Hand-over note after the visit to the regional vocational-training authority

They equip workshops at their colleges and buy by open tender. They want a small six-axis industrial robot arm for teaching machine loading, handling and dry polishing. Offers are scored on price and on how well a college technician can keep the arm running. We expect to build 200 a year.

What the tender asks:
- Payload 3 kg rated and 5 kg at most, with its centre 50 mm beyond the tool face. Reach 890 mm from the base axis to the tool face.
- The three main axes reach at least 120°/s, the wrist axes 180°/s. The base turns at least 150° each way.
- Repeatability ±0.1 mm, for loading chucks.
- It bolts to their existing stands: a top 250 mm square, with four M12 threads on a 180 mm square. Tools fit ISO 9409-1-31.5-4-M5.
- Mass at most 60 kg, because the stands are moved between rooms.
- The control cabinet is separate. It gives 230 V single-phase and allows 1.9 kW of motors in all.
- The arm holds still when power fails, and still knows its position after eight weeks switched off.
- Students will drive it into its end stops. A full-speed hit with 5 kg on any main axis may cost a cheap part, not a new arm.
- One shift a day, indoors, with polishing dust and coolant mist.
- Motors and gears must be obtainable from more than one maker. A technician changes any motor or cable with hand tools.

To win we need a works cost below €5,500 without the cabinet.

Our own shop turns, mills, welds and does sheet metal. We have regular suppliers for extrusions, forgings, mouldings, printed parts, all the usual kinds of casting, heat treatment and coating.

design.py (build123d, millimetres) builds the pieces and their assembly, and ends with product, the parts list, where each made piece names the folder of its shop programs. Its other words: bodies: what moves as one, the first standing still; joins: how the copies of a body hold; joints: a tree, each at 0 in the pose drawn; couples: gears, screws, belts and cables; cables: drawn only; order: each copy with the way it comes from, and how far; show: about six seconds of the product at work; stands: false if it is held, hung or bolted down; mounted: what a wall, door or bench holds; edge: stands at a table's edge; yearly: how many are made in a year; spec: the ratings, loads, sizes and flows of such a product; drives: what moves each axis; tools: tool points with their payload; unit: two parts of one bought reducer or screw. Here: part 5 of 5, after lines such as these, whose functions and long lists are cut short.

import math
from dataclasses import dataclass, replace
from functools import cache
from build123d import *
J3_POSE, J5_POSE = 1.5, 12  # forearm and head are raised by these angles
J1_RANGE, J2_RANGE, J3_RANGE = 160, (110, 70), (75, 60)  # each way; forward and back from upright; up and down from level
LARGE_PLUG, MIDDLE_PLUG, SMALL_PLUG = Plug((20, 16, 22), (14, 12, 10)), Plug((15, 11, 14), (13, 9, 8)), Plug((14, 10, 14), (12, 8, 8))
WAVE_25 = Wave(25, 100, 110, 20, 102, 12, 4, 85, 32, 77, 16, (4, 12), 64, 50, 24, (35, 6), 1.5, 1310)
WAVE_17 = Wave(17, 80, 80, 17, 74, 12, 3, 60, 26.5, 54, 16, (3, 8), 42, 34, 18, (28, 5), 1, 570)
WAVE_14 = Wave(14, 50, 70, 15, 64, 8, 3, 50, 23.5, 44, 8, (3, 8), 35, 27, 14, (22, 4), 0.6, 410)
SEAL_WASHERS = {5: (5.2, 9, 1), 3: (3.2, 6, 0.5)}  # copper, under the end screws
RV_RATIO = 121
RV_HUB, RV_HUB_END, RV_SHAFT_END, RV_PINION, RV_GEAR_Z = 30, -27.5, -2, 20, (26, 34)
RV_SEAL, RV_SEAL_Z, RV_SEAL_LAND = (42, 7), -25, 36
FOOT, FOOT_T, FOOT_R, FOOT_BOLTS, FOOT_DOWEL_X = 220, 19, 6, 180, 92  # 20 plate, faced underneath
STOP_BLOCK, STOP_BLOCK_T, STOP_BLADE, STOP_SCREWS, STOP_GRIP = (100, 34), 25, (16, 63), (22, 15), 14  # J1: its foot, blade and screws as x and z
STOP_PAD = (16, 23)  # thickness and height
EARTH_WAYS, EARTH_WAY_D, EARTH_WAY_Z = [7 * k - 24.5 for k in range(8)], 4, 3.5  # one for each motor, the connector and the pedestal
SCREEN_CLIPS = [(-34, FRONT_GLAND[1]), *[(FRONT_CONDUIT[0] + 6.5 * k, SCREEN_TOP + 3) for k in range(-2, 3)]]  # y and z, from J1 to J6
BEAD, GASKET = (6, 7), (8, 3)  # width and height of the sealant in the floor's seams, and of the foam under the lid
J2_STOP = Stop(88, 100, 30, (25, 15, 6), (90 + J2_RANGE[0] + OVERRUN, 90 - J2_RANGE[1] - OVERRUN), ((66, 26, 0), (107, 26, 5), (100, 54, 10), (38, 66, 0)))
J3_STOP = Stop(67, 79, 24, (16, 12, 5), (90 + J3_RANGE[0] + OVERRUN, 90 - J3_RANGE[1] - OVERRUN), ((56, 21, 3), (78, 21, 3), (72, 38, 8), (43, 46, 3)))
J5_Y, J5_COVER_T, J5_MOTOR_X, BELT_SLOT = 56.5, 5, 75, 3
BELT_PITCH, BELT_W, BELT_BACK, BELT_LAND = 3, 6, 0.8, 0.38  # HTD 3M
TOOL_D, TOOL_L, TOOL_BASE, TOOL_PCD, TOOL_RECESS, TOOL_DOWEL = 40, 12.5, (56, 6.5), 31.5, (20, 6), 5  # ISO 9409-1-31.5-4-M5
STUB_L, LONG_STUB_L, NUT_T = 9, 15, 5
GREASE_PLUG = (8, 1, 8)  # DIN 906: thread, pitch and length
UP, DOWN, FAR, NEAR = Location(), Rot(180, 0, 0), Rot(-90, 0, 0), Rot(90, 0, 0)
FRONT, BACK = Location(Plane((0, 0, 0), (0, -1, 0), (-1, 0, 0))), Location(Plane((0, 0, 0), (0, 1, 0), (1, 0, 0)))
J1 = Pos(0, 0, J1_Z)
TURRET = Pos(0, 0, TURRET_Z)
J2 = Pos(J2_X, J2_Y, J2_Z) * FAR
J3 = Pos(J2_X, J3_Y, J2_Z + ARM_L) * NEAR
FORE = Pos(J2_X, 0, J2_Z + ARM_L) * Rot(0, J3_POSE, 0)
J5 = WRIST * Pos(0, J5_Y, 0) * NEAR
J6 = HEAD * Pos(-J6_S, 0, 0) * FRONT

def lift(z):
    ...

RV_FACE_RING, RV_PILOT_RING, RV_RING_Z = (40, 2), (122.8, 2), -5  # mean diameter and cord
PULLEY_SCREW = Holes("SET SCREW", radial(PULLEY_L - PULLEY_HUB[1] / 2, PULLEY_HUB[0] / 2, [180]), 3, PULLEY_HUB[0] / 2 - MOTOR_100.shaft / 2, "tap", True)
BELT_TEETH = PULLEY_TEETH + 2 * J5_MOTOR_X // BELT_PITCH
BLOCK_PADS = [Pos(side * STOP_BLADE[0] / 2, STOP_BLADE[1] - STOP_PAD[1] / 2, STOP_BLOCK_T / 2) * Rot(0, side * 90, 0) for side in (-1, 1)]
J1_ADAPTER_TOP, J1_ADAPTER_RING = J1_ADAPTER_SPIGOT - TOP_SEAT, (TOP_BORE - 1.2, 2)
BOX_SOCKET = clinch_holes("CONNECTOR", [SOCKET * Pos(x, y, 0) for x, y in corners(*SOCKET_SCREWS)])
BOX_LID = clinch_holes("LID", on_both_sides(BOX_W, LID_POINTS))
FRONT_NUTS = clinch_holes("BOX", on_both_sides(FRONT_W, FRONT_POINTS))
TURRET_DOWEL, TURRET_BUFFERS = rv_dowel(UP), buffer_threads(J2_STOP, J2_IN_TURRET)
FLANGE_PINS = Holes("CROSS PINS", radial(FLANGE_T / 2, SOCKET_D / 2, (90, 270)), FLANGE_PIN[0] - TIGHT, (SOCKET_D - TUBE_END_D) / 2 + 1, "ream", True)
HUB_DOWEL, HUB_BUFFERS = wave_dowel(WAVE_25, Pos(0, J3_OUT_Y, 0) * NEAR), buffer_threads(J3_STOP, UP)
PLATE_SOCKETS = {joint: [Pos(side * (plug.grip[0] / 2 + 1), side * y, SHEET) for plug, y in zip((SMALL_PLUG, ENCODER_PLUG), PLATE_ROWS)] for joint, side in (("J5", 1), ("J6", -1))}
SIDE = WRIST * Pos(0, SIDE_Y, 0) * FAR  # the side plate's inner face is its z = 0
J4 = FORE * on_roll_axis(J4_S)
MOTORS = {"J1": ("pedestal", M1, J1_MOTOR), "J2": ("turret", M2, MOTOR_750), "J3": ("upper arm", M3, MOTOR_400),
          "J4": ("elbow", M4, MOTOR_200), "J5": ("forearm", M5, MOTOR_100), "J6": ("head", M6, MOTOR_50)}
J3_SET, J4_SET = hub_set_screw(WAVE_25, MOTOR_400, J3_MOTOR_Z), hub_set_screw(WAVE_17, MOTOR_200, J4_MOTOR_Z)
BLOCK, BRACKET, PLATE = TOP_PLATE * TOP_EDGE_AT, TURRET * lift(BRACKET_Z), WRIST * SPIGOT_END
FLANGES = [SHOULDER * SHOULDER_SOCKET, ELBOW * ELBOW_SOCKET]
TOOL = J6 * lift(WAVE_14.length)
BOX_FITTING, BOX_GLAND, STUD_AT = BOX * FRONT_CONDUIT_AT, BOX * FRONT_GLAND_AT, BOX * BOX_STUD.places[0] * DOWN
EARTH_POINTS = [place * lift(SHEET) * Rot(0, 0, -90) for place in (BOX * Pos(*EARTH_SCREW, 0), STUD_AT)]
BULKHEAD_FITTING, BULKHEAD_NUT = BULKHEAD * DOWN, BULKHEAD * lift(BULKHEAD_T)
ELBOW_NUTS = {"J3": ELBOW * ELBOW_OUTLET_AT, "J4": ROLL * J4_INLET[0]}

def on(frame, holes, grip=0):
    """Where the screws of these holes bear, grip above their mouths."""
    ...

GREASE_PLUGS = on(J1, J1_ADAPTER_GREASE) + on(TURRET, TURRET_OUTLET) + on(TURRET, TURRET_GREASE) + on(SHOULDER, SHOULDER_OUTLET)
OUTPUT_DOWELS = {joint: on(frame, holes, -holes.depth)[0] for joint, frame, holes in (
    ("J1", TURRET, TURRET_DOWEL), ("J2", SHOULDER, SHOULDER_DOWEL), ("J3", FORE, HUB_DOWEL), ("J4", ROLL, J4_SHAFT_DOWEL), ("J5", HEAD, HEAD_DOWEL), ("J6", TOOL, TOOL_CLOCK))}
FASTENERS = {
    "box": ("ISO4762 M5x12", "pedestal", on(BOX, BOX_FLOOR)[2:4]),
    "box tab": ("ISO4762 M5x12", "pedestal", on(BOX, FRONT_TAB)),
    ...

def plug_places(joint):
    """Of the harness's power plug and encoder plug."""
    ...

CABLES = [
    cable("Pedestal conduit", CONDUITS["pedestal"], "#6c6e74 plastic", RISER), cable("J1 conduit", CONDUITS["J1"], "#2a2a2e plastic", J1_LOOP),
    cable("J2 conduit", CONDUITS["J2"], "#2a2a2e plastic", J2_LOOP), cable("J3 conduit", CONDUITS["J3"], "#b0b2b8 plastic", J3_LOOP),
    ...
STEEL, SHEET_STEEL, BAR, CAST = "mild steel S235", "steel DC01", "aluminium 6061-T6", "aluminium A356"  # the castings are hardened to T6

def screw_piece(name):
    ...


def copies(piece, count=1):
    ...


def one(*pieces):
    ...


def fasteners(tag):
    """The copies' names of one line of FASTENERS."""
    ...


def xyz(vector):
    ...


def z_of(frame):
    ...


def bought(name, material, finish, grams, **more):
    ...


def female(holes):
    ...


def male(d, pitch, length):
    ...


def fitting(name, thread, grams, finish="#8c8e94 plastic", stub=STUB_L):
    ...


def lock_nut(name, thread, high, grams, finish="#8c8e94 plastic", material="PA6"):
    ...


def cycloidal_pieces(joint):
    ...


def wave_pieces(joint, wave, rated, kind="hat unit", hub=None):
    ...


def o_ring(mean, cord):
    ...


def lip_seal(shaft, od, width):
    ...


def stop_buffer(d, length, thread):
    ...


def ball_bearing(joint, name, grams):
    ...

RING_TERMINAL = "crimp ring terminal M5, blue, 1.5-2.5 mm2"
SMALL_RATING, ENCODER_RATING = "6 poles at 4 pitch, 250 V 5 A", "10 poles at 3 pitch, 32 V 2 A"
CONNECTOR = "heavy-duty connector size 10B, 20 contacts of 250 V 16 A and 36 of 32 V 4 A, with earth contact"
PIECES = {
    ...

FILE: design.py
    **{name: bought(f"keyed panel socket with strain relief, {rating}", "PBT-GF30", "#141418 plastic", 3)
       for name, rating in (("Motor lead socket", SMALL_RATING), ("Encoder lead socket", ENCODER_RATING))},
    **cycloidal_pieces("J1"), **cycloidal_pieces("J2"),
    **wave_pieces("J3", WAVE_25, 67, hub=J3_SET), **wave_pieces("J4", WAVE_17, 22, hub=J4_SET), **wave_pieces("J5", WAVE_17, 22, "hat unit with input shaft"),
    **wave_pieces("J6", WAVE_14, 5.4),
    **ball_bearing("J4", "sealed ball bearing 6813, 65 x 85 x 10", 130), **ball_bearing("J5", "BEARING 6805", 22),
    "Lip seal 30x42": lip_seal(RV_HUB, *RV_SEAL), "Cycloidal case O-ring": o_ring(*RV_PILOT_RING), "Cycloidal output O-ring": o_ring(*RV_FACE_RING),
    "J1 adapter O-ring": o_ring(*J1_ADAPTER_RING),
    "J5 pulley": bought("timing pulley HTD 3M, 20 teeth, 6 mm belt, bore 8, keyway", "aluminium 6061", "aluminium", 8, threads=female(PULLEY_SCREW)),
    "J5 belt": bought(f"timing belt round-tooth 3 mm, 6 wide, endless, {BELT_TEETH * BELT_PITCH} long, {BELT_TEETH} teeth", "rubber", "black rubber", 3),
    "J1 stop pad": bought(f"buffer pad {STOP_BLOCK_T} x {STOP_PAD[1]} x {STOP_PAD[0]}, polyurethane 95 Shore A", "polyurethane rubber", "#222222 rubber", 11),
    "J2 buffer": stop_buffer(*J2_STOP.buffer), "J3 buffer": stop_buffer(*J3_STOP.buffer),
    "Cross pin": {"bought": "ISO2338 5x18"}, **{f"Dowel {size}": {"bought": f"ISO2338 {size}"} for size in ("12x32", "8x16", "6x24", "5x12", "4x12", "3x8")},
    "Foot bolt": bought("hexagon head hold-down bolt M12, class 8.8", "steel", "grey steel", 50), "Washer M12": {"bought": "ISO7089 M12", "finish": "blackened steel"},
    "Hardened washer M10": bought("washer M10, small series ISO 7092, 300 HV", "hardened steel", "blackened steel", 2.1),
    **{f"Sealing ring M{d}": bought(f"flat sealing ring {d} x {outside} x {thick}, copper", "copper", "copper", round(outside * outside * thick / 210, 1))
       for d, (_, outside, thick) in SEAL_WASHERS.items()},
    "Cable tie": bought("cable tie 2.5 x 100, nylon, 80 N", "pa66", "natural white nylon", 0.3, flexible=True),
    "Seam sealant": bought("polyurethane seam sealant", "polyurethane rubber", "#2a2a2e rubber", 9),
    "Lid gasket": bought(f"self-adhesive EPDM foam strip {GASKET[0]} x {GASKET[1]}", "EPDM foam", "black rubber", 1.2),
    "Washer M4": {"bought": "ISO7089 M4"}, "Nut M4": {"bought": "ISO4032 M4"}, "Standoff": {"bought": "STANDOFF M3x8"},
    "Clinch nut M4": {"bought": "CLINCH M4"},
    "Grease plug": bought("taper screw plug DIN906 M8x1, steel, hexagon socket 4", STEEL, "blackened steel", 2.5, threads=male(*GREASE_PLUG)),
    "Earth stud": {"bought": "STUD M5x10"}, "Nut M5": {"bought": "ISO4032 M5"},
    "Serrated washer M5": bought("serrated toothed lock washer M5, DIN 6798 A", "spring steel", "zinc", 0.3),
    "Earth terminal": bought(RING_TERMINAL, "copper, tinned", "tin", 0.76), "Earth terminal sleeve": bought(RING_TERMINAL, "pvc", "blue plastic", 0.09),
    "Earth bar": bought(f"earth terminal bar, brass, {len(EARTH_WAYS)} ways to 4 mm2", "brass C360", "brass", 46),
    "Screen clamp": bought(f"EMC screen clamp bridge with {len(SCREEN_CLIPS)} clips for 3 to 5 mm", "spring steel", "zinc", 20),
    "Connector socket": bought(CONNECTOR, "die-cast aluminium", "#9a9ca2 paint", 260),
    "Connector hood": bought(CONNECTOR, "die-cast aluminium", "#9a9ca2 paint", 300),
    "Conduit fitting M32": fitting("conduit fitting M32 for 34.5 conduit, with strain relief", 32, 28, "#2a2a2e plastic"),
    "Lock nut M32": lock_nut("lock nut M32x1.5", 32, NUT_T, 4),
    "Turret flanged elbow": bought("hinged conduit elbow for 25 conduit, with spigot, two-screw flange, side gland and strain relief", "PA6", "#8c8e94 plastic", 59),
    "J1 flanged elbow": bought("hinged conduit elbow for 28.5 conduit, with two-screw flange and strain relief", "PA6", "#2a2a2e plastic", 36),
    "Female conduit fitting M32": lock_nut("female conduit fitting M32 for 28.5 conduit", 32, 8, 18, "#2a2a2e plastic"),
    "Elbow fitting M25": fitting("hinged conduit elbow fitting M25, 45 degrees, for 25 conduit, with strain relief", 25, 24, "#2a2a2e plastic"),
    "J3 elbow fitting M25": fitting("hinged conduit elbow fitting M25 for 25 conduit, with long brass thread and strain relief", 25, 50, stub=LONG_STUB_L),
    "Lock nut M25": lock_nut("lock nut M25x1.5", 25, NUT_T, 3),
    "Elbow fitting M16": fitting("hinged conduit elbow fitting M16 for 15.8 conduit, with long brass thread and strain relief", 16, 20, stub=LONG_STUB_L),
    **{f"Brass lock nut M{d}": lock_nut(f"lock nut M{d}x1.5, nickel-plated brass", d, NUT_T, grams, "nickel", "brass C360") for d, grams in ((25, 12), (16, 5))},
    "Conduit tee": bought("hinged conduit branch, 25 to 15.8 at 60 degrees, with side gland and two-screw foot", "PA6", "#8c8e94 plastic", 34),
    "Cable gland M20": fitting("cable gland M20 with two-hole insert and strain relief", 20, 10, "#2a2a2e plastic"),
    "Lock nut M20": lock_nut("lock nut M20x1.5", 20, NUT_T, 2),
    **{screw_piece(name): {"bought": name, "finish": "blackened steel"} for name, _, _ in FASTENERS.values()},
}


def motor_case(joint):
    return one(f"{joint} motor stator", f"{joint} motor brake", f"{joint} motor encoder")


def motor(joint):
    return motor_case(joint) + one(f"{joint} motor rotor")


def rv_output(joint):
    return one(f"{joint} reducer carrier") + copies(f"{joint} reducer crankshaft", 2) + copies(f"{joint} reducer cycloid disc", 2)


def wave_case(joint):
    return one(f"{joint} crossed roller ring", f"{joint} flexspline")


GREASE, WASHERS, PINS = copies("Grease plug", len(GREASE_PLUGS)), copies("Hardened washer M10", 12), copies("Dowel 6x24", 6)
LEAD_SOCKETS = copies("Motor lead socket", 2) + copies("Encoder lead socket", 2)
STOP_DOWELS, J6_PLUGS = copies("Dowel 12x32", 4), one("Micro motor plug", "Micro encoder plug")
CLOCKING = {"J1": ("Dowel 8x16-1", "Turret-1"), "J2": ("Dowel 8x16-2", "Shoulder housing-1"), "J3": ("Dowel 4x12-3", "Elbow housing-1"),
            "J4": ("Dowel 3x8-1", "J4 shaft-1"), "J5": ("Dowel 3x8-2", "Wrist head-1"), "J6": ("Dowel 3x8-3", "Tool flange-1")}  # each dowel, and the link that it is pressed into
BODIES = {
    "pedestal": [],
    "J1 input": one("J1 motor rotor", "J1 reducer input gear") + ["Sealing ring M5-1"],
    "turret": rv_output("J1") + motor_case("J2") + copies("J2 buffer", 2) + GREASE[1:4] + WASHERS[:6] + [*CLOCKING["J1"], "Lip seal 30x42-2", "Cycloidal case O-ring-2"]
    + STOP_DOWELS[2:] + one("J1 stop lug", "Cycloidal output O-ring", "Conduit bracket", "Turret flanged elbow", "J1 flanged elbow", "J2 reducer case"),
    "J2 input": one("J2 motor rotor", "J2 reducer input gear") + ["Sealing ring M5-2"],
    "upper arm": rv_output("J2") + motor_case("J3") + wave_case("J3") + copies("Tube flange", 2) + copies("Cross pin", 4) + copies("Dowel 5x12", 2) + GREASE[4:] + WASHERS[6:]
    + [*CLOCKING["J2"], "Cycloidal output O-ring-2"] + one("Shoulder cover", "Elbow fitting M25", "Lock nut M25", "Upper-arm tube", "Elbow bracket", "Elbow cover",
                                                           "J3 elbow fitting M25", "Brass lock nut M25", "J3 motor adapter", "J3 lip seal", "J3 back O-ring"),
    "J3 input": one("J3 motor rotor", "J3 wave generator"),
    "elbow": motor_case("J4") + wave_case("J4") + copies("J3 buffer", 2) + [*CLOCKING["J3"]]
    + one("J3 circular spline", "J3 output O-ring", "Conduit tee", "J4 motor adapter", "J4 lip seal", "J4 back O-ring", "J4 bearing outer ring", "J4 bearing retainer"),
    "J4 input": one("J4 motor rotor", "J4 wave generator"),
    "forearm": motor_case("J5") + wave_case("J5") + copies("Dowel 4x12", 2) + copies("Washer M4", 4) + copies("Nut M4", 8) + LEAD_SOCKETS + [*CLOCKING["J4"], "Cable tie-2"]
    + one("J4 circular spline", "J4 output O-ring", "J4 bearing inner ring", "Elbow fitting M16", "Brass lock nut M16", "Forearm tube", "Wrist housing", "Wrist cover",
          "Connector plate", "Cable saddle", "J5 bearing outer ring", "Wrist side plate", "Belt cover", "J5 belt", "J5 input bearing", "J5 back O-ring"),
    "J5 input": ["J5 wave generator-1", "J5 pulley-1"],
    "J5 rotor": ["J5 motor rotor-1", "J5 pulley-2"],
    "head": motor_case("J6") + wave_case("J6") + J6_PLUGS + [*CLOCKING["J5"]]
    + one("J5 circular spline", "J5 output O-ring", "J5 bearing inner ring", "Cable drum", "Cable tie", "J6 motor adapter", "J6 lip seal", "J6 back O-ring"),
    "J6 input": one("J6 motor rotor", "J6 wave generator", "Sealing ring M3"),
    "flange": one("J6 circular spline", "J6 output O-ring") + [*CLOCKING["J6"]],
}
for tag, (_, body, _) in FASTENERS.items():
    BODIES[body] += fasteners(tag)
MOTOR_PLUGS = {joint: [power, f"Encoder plug-{joint[1]}"] for joint, power in zip(MOTORS, (
    "Motor plug-1", "Large motor plug-1", "Motor plug-2", "Motor plug-3", "Small motor plug-1", "Small motor plug-2"))}
PLUG_SOCKETS = {"J1": one("J1 motor encoder") * 2, "J2": one("J2 motor stator") * 2, "J3": one("J3 motor encoder") * 2, "J4": one("J4 motor encoder") * 2,
                "J5": LEAD_SOCKETS[::2], "J6": LEAD_SOCKETS[1::2]}
for joint, plugs in MOTOR_PLUGS.items():
    BODIES["forearm" if joint in PLATE_SOCKETS else MOTORS[joint][0]] += plugs


def hinge(name, parent, child, frame, span=None):
    return {"name": name, "type": "hinge", "on": parent, "moves": child, "at": xyz(frame.position), "axis": z_of(frame), **({"range": span} if span else {})}


# name, parent, child, frame, range from the pose as drawn, ratio, rated and peak torque, speed. J2 counts backward, J3 and J5 downward
AXES = [("J1", "pedestal", "turret", J1, [-J1_RANGE, J1_RANGE], RV_RATIO, 110, 330, 150),
        ("J2", "turret", "upper arm", J2, [-J2_RANGE[0], J2_RANGE[1]], RV_RATIO, 160, 412, 150),
        ("J3", "upper arm", "elbow", J3, [J3_POSE - J3_RANGE[0], J3_POSE + J3_RANGE[1]], WAVE_25.ratio + 1, 65, 157, 180),
        ("J4", "elbow", "forearm", J4, [-180, 180], WAVE_17.ratio + 1, 18, 43, 225),
        ("J5", "forearm", "head", J5, [-115 + J5_POSE, 115 + J5_POSE], WAVE_17.ratio + 1, 18, 43, 225),
        ("J6", "head", "flange", J6, [-360, 360], WAVE_14.ratio + 1, 5, 16, 360)]


def gearing(joint):
    return one(f"{joint} reducer input gear",
               f"{joint} reducer carrier") if joint in ("J1", "J2") else one(f"{joint} wave generator", f"{joint} circular spline")

def put(names, frame, travel, way=1):
    """These copies come in along the z of frame."""
    return {"put": one(names) if isinstance(names, str) and not names.startswith("@") else [names] if isinstance(names, str) else names,
            "from": [way * v for v in z_of(frame)], "travel": travel}


def each(names, places, travel):
    return [put([name], place, travel) for name, place in zip(names, places)]


def drive_in(*tags, further=2):
    steps = []
    for tag in tags:
        name, _, places = FASTENERS[tag]
        travel = int(name.split("x")[1]) + further
        ways = {tuple(z_of(place)) for place in places}
        steps += [put([copy for copy, place in zip(fasteners(tag), places) if tuple(z_of(place)) == way], next(p for p in places if tuple(z_of(p)) == way),
                      travel) for way in sorted(ways)]
    return steps


def plug_in(joint):
    return put(MOTOR_PLUGS[joint], plug_places(joint)[0], MOTORS[joint][2].plug.nose[2] + 1)


def press_dowel(joint):
    return put([CLOCKING[joint][0]], OUTPUT_DOWELS[joint], 10)


def group(name, first, *steps):
    return {"group": name, "steps": [{"put": first}, *steps]}


def wave_unit(joint, frame):
    """The unit with its O-rings, set on its seat."""
    return [group(f"{joint} unit", wave_case(joint) + one(f"{joint} circular spline"), put(f"{joint} back O-ring", frame, 5, -1),
                  put(f"{joint} output O-ring", frame, 5)), put(f"@{joint} unit", frame, 45)]


def cycloidal_unit(joint, k, frame):
    return [group(f"{joint} unit", one(f"{joint} reducer case") + rv_output(joint), put([f"Cycloidal case O-ring-{k}"], frame, 12, -1),
                  put([f"Cycloidal output O-ring-{k}"], frame, 5)), put(f"@{joint} unit", frame, 60)]


def geared_motor(joint, frame):
    return [group(f"{joint} motor", motor(joint), put(f"{joint} reducer input gear", frame, 40), put([f"Sealing ring M5-{joint[1]}"], frame, 5), *drive_in(f"{joint} end")),
            put(f"@{joint} motor", frame, 85, -1), *drive_in(f"{joint} motor")]


def locked_elbow(joint, elbow, nut):
    """It is screwed in with its nut run back, and turned to its heading; then the nut is drawn down on the seat."""
    return [group(f"{joint} elbow", one(elbow), put(nut, ELBOW_NUTS[joint], 16, -1)), put(f"@{joint} elbow", ELBOW_NUTS[joint], 15)]


def earth_terminal(k):
    return [put(names, EARTH_POINTS[k - 1], 10) for names in ([f"Serrated washer M5-{k}"], [f"Earth terminal-{k}", f"Earth terminal sleeve-{k}"])]


CLINCH_NUTS = copies("Clinch nut M4", 12)
ORDER = [
    {"put": one("Foot plate")},
    *[step for k, column in enumerate(copies("Column plate", 2)) for step in (
        group(f"column {k + 1}", [column], put(PINS[2 + 2 * k:4 + 2 * k], UP, 15, -1)), put(f"@column {k + 1}", UP, 30))],
    put(PINS[:2], UP, 20),
    group("box", one("Connector box"), *each(CLINCH_NUTS[:8], [place * DOWN for place in BOX_SOCKET.places + BOX_LID.places], 6),
          put("Earth stud", STUD_AT, 14, -1), put("Connector socket", BACK, 20), *drive_in("socket"),
          *earth_terminal(2), put("Nut M5", STUD_AT, 10)),
    put("@box", UP, 20), *drive_in("box"), *earth_terminal(1), *drive_in("earth"),
    put("Earth bar", UP, 12), put("Screen clamp", UP, 70), *drive_in("earth bar", "screen clamp"),
    group("box front", one("Box front"), *each(CLINCH_NUTS[8:], [place * DOWN for place in FRONT_NUTS.places], 6), put("Conduit fitting M32", FRONT, 15),
          put("Lock nut M32", BACK, 12),
          put("Cable gland M20", FRONT, 15), put("Lock nut M20", BACK, 12)),
    put("@box front", FRONT, 30), *drive_in("box tab", "box front"), {"put": one("Seam sealant"), "in_place": "poured"},
    put("Connector hood", BACK, 25),
    group("bulkhead", one("Conduit bulkhead"), put(["Conduit fitting M32-2"], BULKHEAD_FITTING, 12), put("Female conduit fitting M32", BULKHEAD_NUT, 10)),
    put("@bulkhead", FAR, 70), *drive_in("bulkhead"),
    group("J1 drive", one("Top plate"), *cycloidal_unit("J1", 1, J1), *drive_in("J1 case"),
          group("J1 adapter", one("J1 motor adapter"), put(["Lip seal 30x42-1"], J1, 15), put("J1 adapter O-ring", J1, 10)), put("@J1 adapter", J1, 20, -1),
          *drive_in("J1 adapter"), put(GREASE[:1], J1, 10, -1), *geared_motor("J1", J1)),
    put("@J1 drive", UP, 150), *drive_in("top plate"), plug_in("J1"),
    group("J1 stop", one("J1 stop block"), *each(copies("J1 stop pad", 2), on(BLOCK, BLOCK_PADS), 10)),
    put(STOP_DOWELS[:2], BLOCK, 20), put("@J1 stop", BLOCK, 20), *drive_in("J1 stop"),
    group("turret", one("Turret"), press_dowel("J1"), *each(copies("J2 buffer", 2), on(TURRET, TURRET_BUFFERS), 15),
          put(STOP_DOWELS[2:], FAR, 24), put("J1 stop lug", FAR, 16), *drive_in("J1 lug")),
    put("@turret", UP, 35), put(WASHERS[:6], UP, 26), *drive_in("J1 output"), *each(GREASE[1:4], GREASE_PLUGS[1:4], 22), put(["Lip seal 30x42-2"], J2, 60),
    *cycloidal_unit("J2", 2, J2), *drive_in("J2 case"), *geared_motor("J2", J2), plug_in("J2"),
    group("bracket", one("Conduit bracket"), put("Turret flanged elbow", UP, 10), put("J1 flanged elbow", UP, 10, -1), *drive_in("bracket elbows")),
    put("@bracket", UP, 30), *drive_in("bracket"),
    group("upper arm", one("Shoulder housing"), press_dowel("J2"), put(GREASE[4:], J2, 70), put(["Dowel 5x12-1"], UP, 12), put(["Tube flange-1"], UP, 20),
          *drive_in("lower flange"),
          group("elbow bracket", one("Elbow bracket"), put(["Dowel 5x12-2"], UP, 12, -1), put(["Tube flange-2"], UP, 20, -1), *drive_in("upper flange"),
                *locked_elbow("J3", "J3 elbow fitting M25", "Brass lock nut M25")),
          put("Upper-arm tube", UP, 35), put("@elbow bracket", UP, 35), *each(copies("Cross pin", 4), [p for frame in FLANGES for p in on(frame, FLANGE_PINS)], 20)),
    put("@upper arm", J2, 35), put(WASHERS[6:], J2, 70), *drive_in("J2 output"),
    group("J3 adapter", one("J3 motor adapter"), put("J3 lip seal", J3, 10)), put("@J3 adapter", J3, 50), *wave_unit("J3", J3), *drive_in("J3 ring"),
    put("Elbow cover", FAR, 10), put(motor("J3"), J3, 120, -1), *drive_in("J3 motor"),
    {"put": MOTOR_PLUGS["J3"], "path": [[0, -MIDDLE_PLUG.nose[2] - 1, 0], [-80, 0, 0]]}, *drive_in("elbow cover"),
    put("J3 wave generator", J3, 50), *drive_in("J3 hub", further=46),
    group("elbow housing", one("Elbow housing"), press_dowel("J3"), *each(copies("J3 buffer", 2), on(FORE, HUB_BUFFERS), 12), put("Conduit tee", NEAR, 10), *drive_in("tee")),
    put("@elbow housing", J3, 25), *drive_in("J3 output"),
    group("J4 drive", one("J4 motor adapter"), put("J4 lip seal", J4, 10), put(motor("J4"), J4, 40, -1), *drive_in("J4 motor"), *wave_unit("J4", J4),
          *drive_in("J4 ring"), put("J4 wave generator", J4, 50), *drive_in("J4 hub", further=42)),
    put("@J4 drive", J4, 60, -1), *drive_in("J4 adapter"), plug_in("J4"),
    group("J4 shaft", one("J4 shaft"), press_dowel("J4"), put(one("J4 bearing outer ring", "J4 bearing inner ring"), J4, 20, -1)), put("@J4 shaft", J4, 30),
    *drive_in("J4 output"), put("J4 bearing retainer", J4, 90), *drive_in("retainer"),
    *locked_elbow("J4", "Elbow fitting M16", "Brass lock nut M16"), put("Forearm tube", J4, 35), *drive_in("tube rear"),
    group("wrist drive", one("Wrist side plate"),
          group("J5 unit", wave_case("J5") + one("J5 circular spline", "J5 wave generator"), put("J5 back O-ring", J5, 35, -1), put("J5 input bearing", J5, 35, -1),
                put("J5 output O-ring", J5, 5)),
          put("@J5 unit", J5, 35), *drive_in("J5 ring"),
          put(motor("J5"), J5, 35), *drive_in("J5 motor"), put(copies("Nut M4", 8)[4:], SIDE, 8, -1), put(copies("Washer M4", 4), SIDE, 12),
          put(copies("Nut M4", 4), SIDE, 12),
          group("belt", one("J5 belt"), {"put": ["J5 pulley-1"], "path": [[8, 0, 0], [0, 20, 0]]}, {"put": ["J5 pulley-2"], "path": [[-8, 0, 0], [0, 20, 0]]}),
          put("@belt", SIDE, 25), *drive_in("J5 input pulley", "J5 motor pulley"),
          group("head", one("Wrist head"), press_dowel("J5"), put(one("J5 bearing outer ring", "J5 bearing inner ring"), J5, 12),
                group("J6 motor", one("J6 motor adapter"), put("J6 lip seal", J6, 10), put(motor("J6"), J6, 35, -1), *drive_in("J6 motor")), put("@J6 motor", J6, 90),
                *wave_unit("J6", J6), *drive_in("J6 ring"), put("J6 wave generator", J6, 35), put("Sealing ring M3", J6, 8), *drive_in("J6 end"),
                group("tool flange", one("Tool flange"), press_dowel("J6")), put("@tool flange", J6, 10), *drive_in("J6 output")),
          put("@head", J5, 90), *drive_in("J5 output")),
    group("wrist", one("Wrist housing"), put(copies("Dowel 4x12", 2), SIDE, 12), put("@wrist drive", SIDE, 115), *drive_in("side plate"),
          put(J6_PLUGS, J5, 30), put("Cable drum", J5, 15), put("Cable saddle", J5, 10), *drive_in("saddle"), {"put": copies("Cable tie", 2), "in_place": "tied"},
          put("Connector plate", PLATE, 10), *drive_in("connector plate"), put(LEAD_SOCKETS, PLATE, 10), plug_in("J5"), plug_in("J6")),
    put("@wrist", J4, 65), *drive_in("tube front"),
    put("Belt cover", SIDE, 25), *drive_in("belt cover"), put("Wrist cover", J5, 15), *drive_in("wrist cover"),
    group("shoulder cover", one("Shoulder cover"), put("Elbow fitting M25", FAR, 15), put("Lock nut M25", NEAR, 20)), put("@shoulder cover", FAR, 20),
    *drive_in("shoulder cover"),
    group("lid", one("Box lid"), put("Lid gasket", UP, 25, -1), put(copies("Standoff", 4), UP, 12), put("Battery board", UP, 10, -1), *drive_in("board")),
    {"put": ["@lid"], "path": [[0, 0, 28], [90, 0, 0]]}, *drive_in("lid"),
    put(copies("Washer M12", 4), UP, 10), put(copies("Foot bolt", 4), UP, 45),
]

JOINS = [
    *[[column, "Foot plate-1", "weld"] for column in copies("Column plate", 2)],  # MAG fillet welds
    *[[pin, f"Column plate-{k}", "press"] for pin, k in zip(PINS, (1, 2, 1, 1, 2, 2))],
    *[[plug, socket, "press"] for joint, plugs in MOTOR_PLUGS.items() for plug, socket in zip(plugs, PLUG_SOCKETS[joint])],  # they latch
    *[[plug, "J6 motor stator-1", "press"] for plug in J6_PLUGS],  # they latch
    *[[socket, "Connector plate-1", "press"] for socket in LEAD_SOCKETS],  # they clip in
    *[[standoff, "Box lid-1", "press"] for standoff in copies("Standoff", 4)], ["Earth stud-1", "Connector box-1", "press"],
    *[[nut, "Connector box-1" if k < 8 else "Box front-1", "press"] for k, nut in enumerate(CLINCH_NUTS)],
    ["Seam sealant-1", "Connector box-1", "glue"], ["Lid gasket-1", "Box lid-1", "glue"],
    *[[pad, "J1 stop block-1", "glue"] for pad in copies("J1 stop pad", 2)],
    *[[flange, "Upper-arm tube-1", "glue"] for flange in copies("Tube flange", 2)],  # epoxy over a 25 lap, against a shoulder, cured in a jig, and pinned
    *[[nut, stud, "glue"] for nut, stud in zip(copies("Nut M4", 8)[4:], fasteners("J5 motor"))],  # high-strength thread locker makes them the studs' heads
    *[[f"Cross pin-{k + 1}", f"Tube flange-{k // 2 + 1}", "press"] for k in range(4)],
    *[[dowel, link, "press"] for dowel, link in CLOCKING.values()],
    *[[pin, "Wrist housing-1", "press"] for pin in copies("Dowel 4x12", 2)],
    ["Dowel 5x12-1", "Shoulder housing-1", "press"], ["Dowel 5x12-2", "Elbow bracket-1", "press"],
    ["Lip seal 30x42-1", "J1 motor adapter-1", "press"], ["Lip seal 30x42-2", "Turret-1", "press"],
    *[[f"{joint} lip seal-1", f"{joint} motor adapter-1", "press"] for joint in ("J3", "J4", "J6")],
    ["J4 bearing inner ring-1", "J4 shaft-1", "press"], ["J5 bearing inner ring-1", "Wrist head-1", "press"],
    *[[dowel, holder, "press"] for dowel, holder in zip(STOP_DOWELS, one("Top plate", "Top plate", "Turret", "Turret"))],
    ["Cable drum-1", "Wrist head-1", "snap"], ["Cable tie-1", "Cable drum-1", "tie"], ["Cable tie-2", "Cable saddle-1", "tie"],
]

product = {
    "name": "Six-axis robot arm with tubular links, 3 kg, 890 mm",
    "yearly": 200,
    "pieces": PIECES,
    "bodies": BODIES,
    "joins": JOINS,
    "joints": [*[hinge(*axis[:5]) for axis in AXES], *[hinge(f"{name} input", parent, f"{name} input", frame) for name, parent, _, frame, *_ in AXES],
               hinge("J5 rotor", "forearm", "J5 rotor", J5 * Pos(J5_MOTOR_X, 0, 0))],
    "couples": [*[{"follows": f"{axis[0]} input", "drive": axis[0], "ratio": axis[5], "between": gearing(axis[0]), "unit": True} for axis in AXES],
                {"follows": "J5 rotor", "drive": "J5 input", "between": ["J5 pulley-2", "J5 pulley-1"], "belt": "J5 belt-1"}],
    "drives": [{"joint": name, "by": one(f"{name} motor stator", f"{name} motor rotor"), "rated": rated, "peak": peak, "speed": speed, "brake": True}
               for name, *_, rated, peak, speed in AXES],
    "tools": [{"on": "Tool flange-1", "at": xyz((TOOL * lift(TOOL_L + 50)).position), "payload_kg": 5}],  # 3 kg rated, 5 kg at most
    # Supply, all from the cabinet through the connector. Its safety relay cuts the amplifiers and the brake rail at a stop.
    # Each rail has its fuse there, and each amplifier trips on its motor's overload; the cabinet itself is left out
    #   drives    six amplifiers on 230 V single phase, 2.5 kVA; rated and peak A: J1 2.8 / 9, J2 4.8 / 15, J3 2.8 / 9, J4 1.5 / 5, J5 and J6 1.1 / 3.6
    #   brakes    24 V, 1.9 A in all, one relay output a motor; two cores in each motor's power cable
    #   encoders  5 V, 0.1 A each, and one RS-485 pair, from their amplifiers; each in a shielded cable of its own
    #   back-up   two 3.6 V lithium cells in parallel on the battery board, 0.1 mA an encoder; one lead each, joined to the encoder's cable at the connector
    #   earth     from the connector's earth contact to a stud in the box and to the earth bar, which has a way for the pedestal and one for each motor's core;
    #             every link is bonded through its own motor's flange, which seats on bare metal. The six screens end in the screen clamp
    #   J6        reaches its motor through two high-flex cables of 4, which are plugged at both ends
    "cables": CABLES,
    "order": ORDER,
    "show": [{"move": {"J1": 40, "J2": -40, "J3": 25, "J5": 35}, "seconds": 1.2}, {"move": {"J2": -62, "J3": 15, "J5": 20, "J6": 90}, "seconds": 0.7},
             {"move": {"J2": -15, "J3": -5, "J5": 60}, "seconds": 0.8}, {"move": {"J1": -125, "J4": 90, "J6": -180}, "seconds": 1.7},
             {"move": {"J2": -45, "J3": -25, "J5": -55, "J6": 180}, "seconds": 1}, {"move": {name: 0 for name, *_ in AXES}, "seconds": 1.4}],
    "stands": False,
    "mounted": one("Foot plate") + copies("Foot bolt", 4),  # they go into its stand, whose top is z = 0
    "edge": [1, 0, FOOT / 2 + 10],
    "spec": {"grams": 47000, "volts": 230, "watts": sum(servo.watts for *_, servo in MOTORS.values()),
             "mates": [["Tool flange-1", f"PCD {TOOL_PCD}"], ["Foot plate-1", f"holes {FOOT_BOLTS}"]]},  # the mass is an early estimate; parts, conduits and cables add up to about 56 kg
}
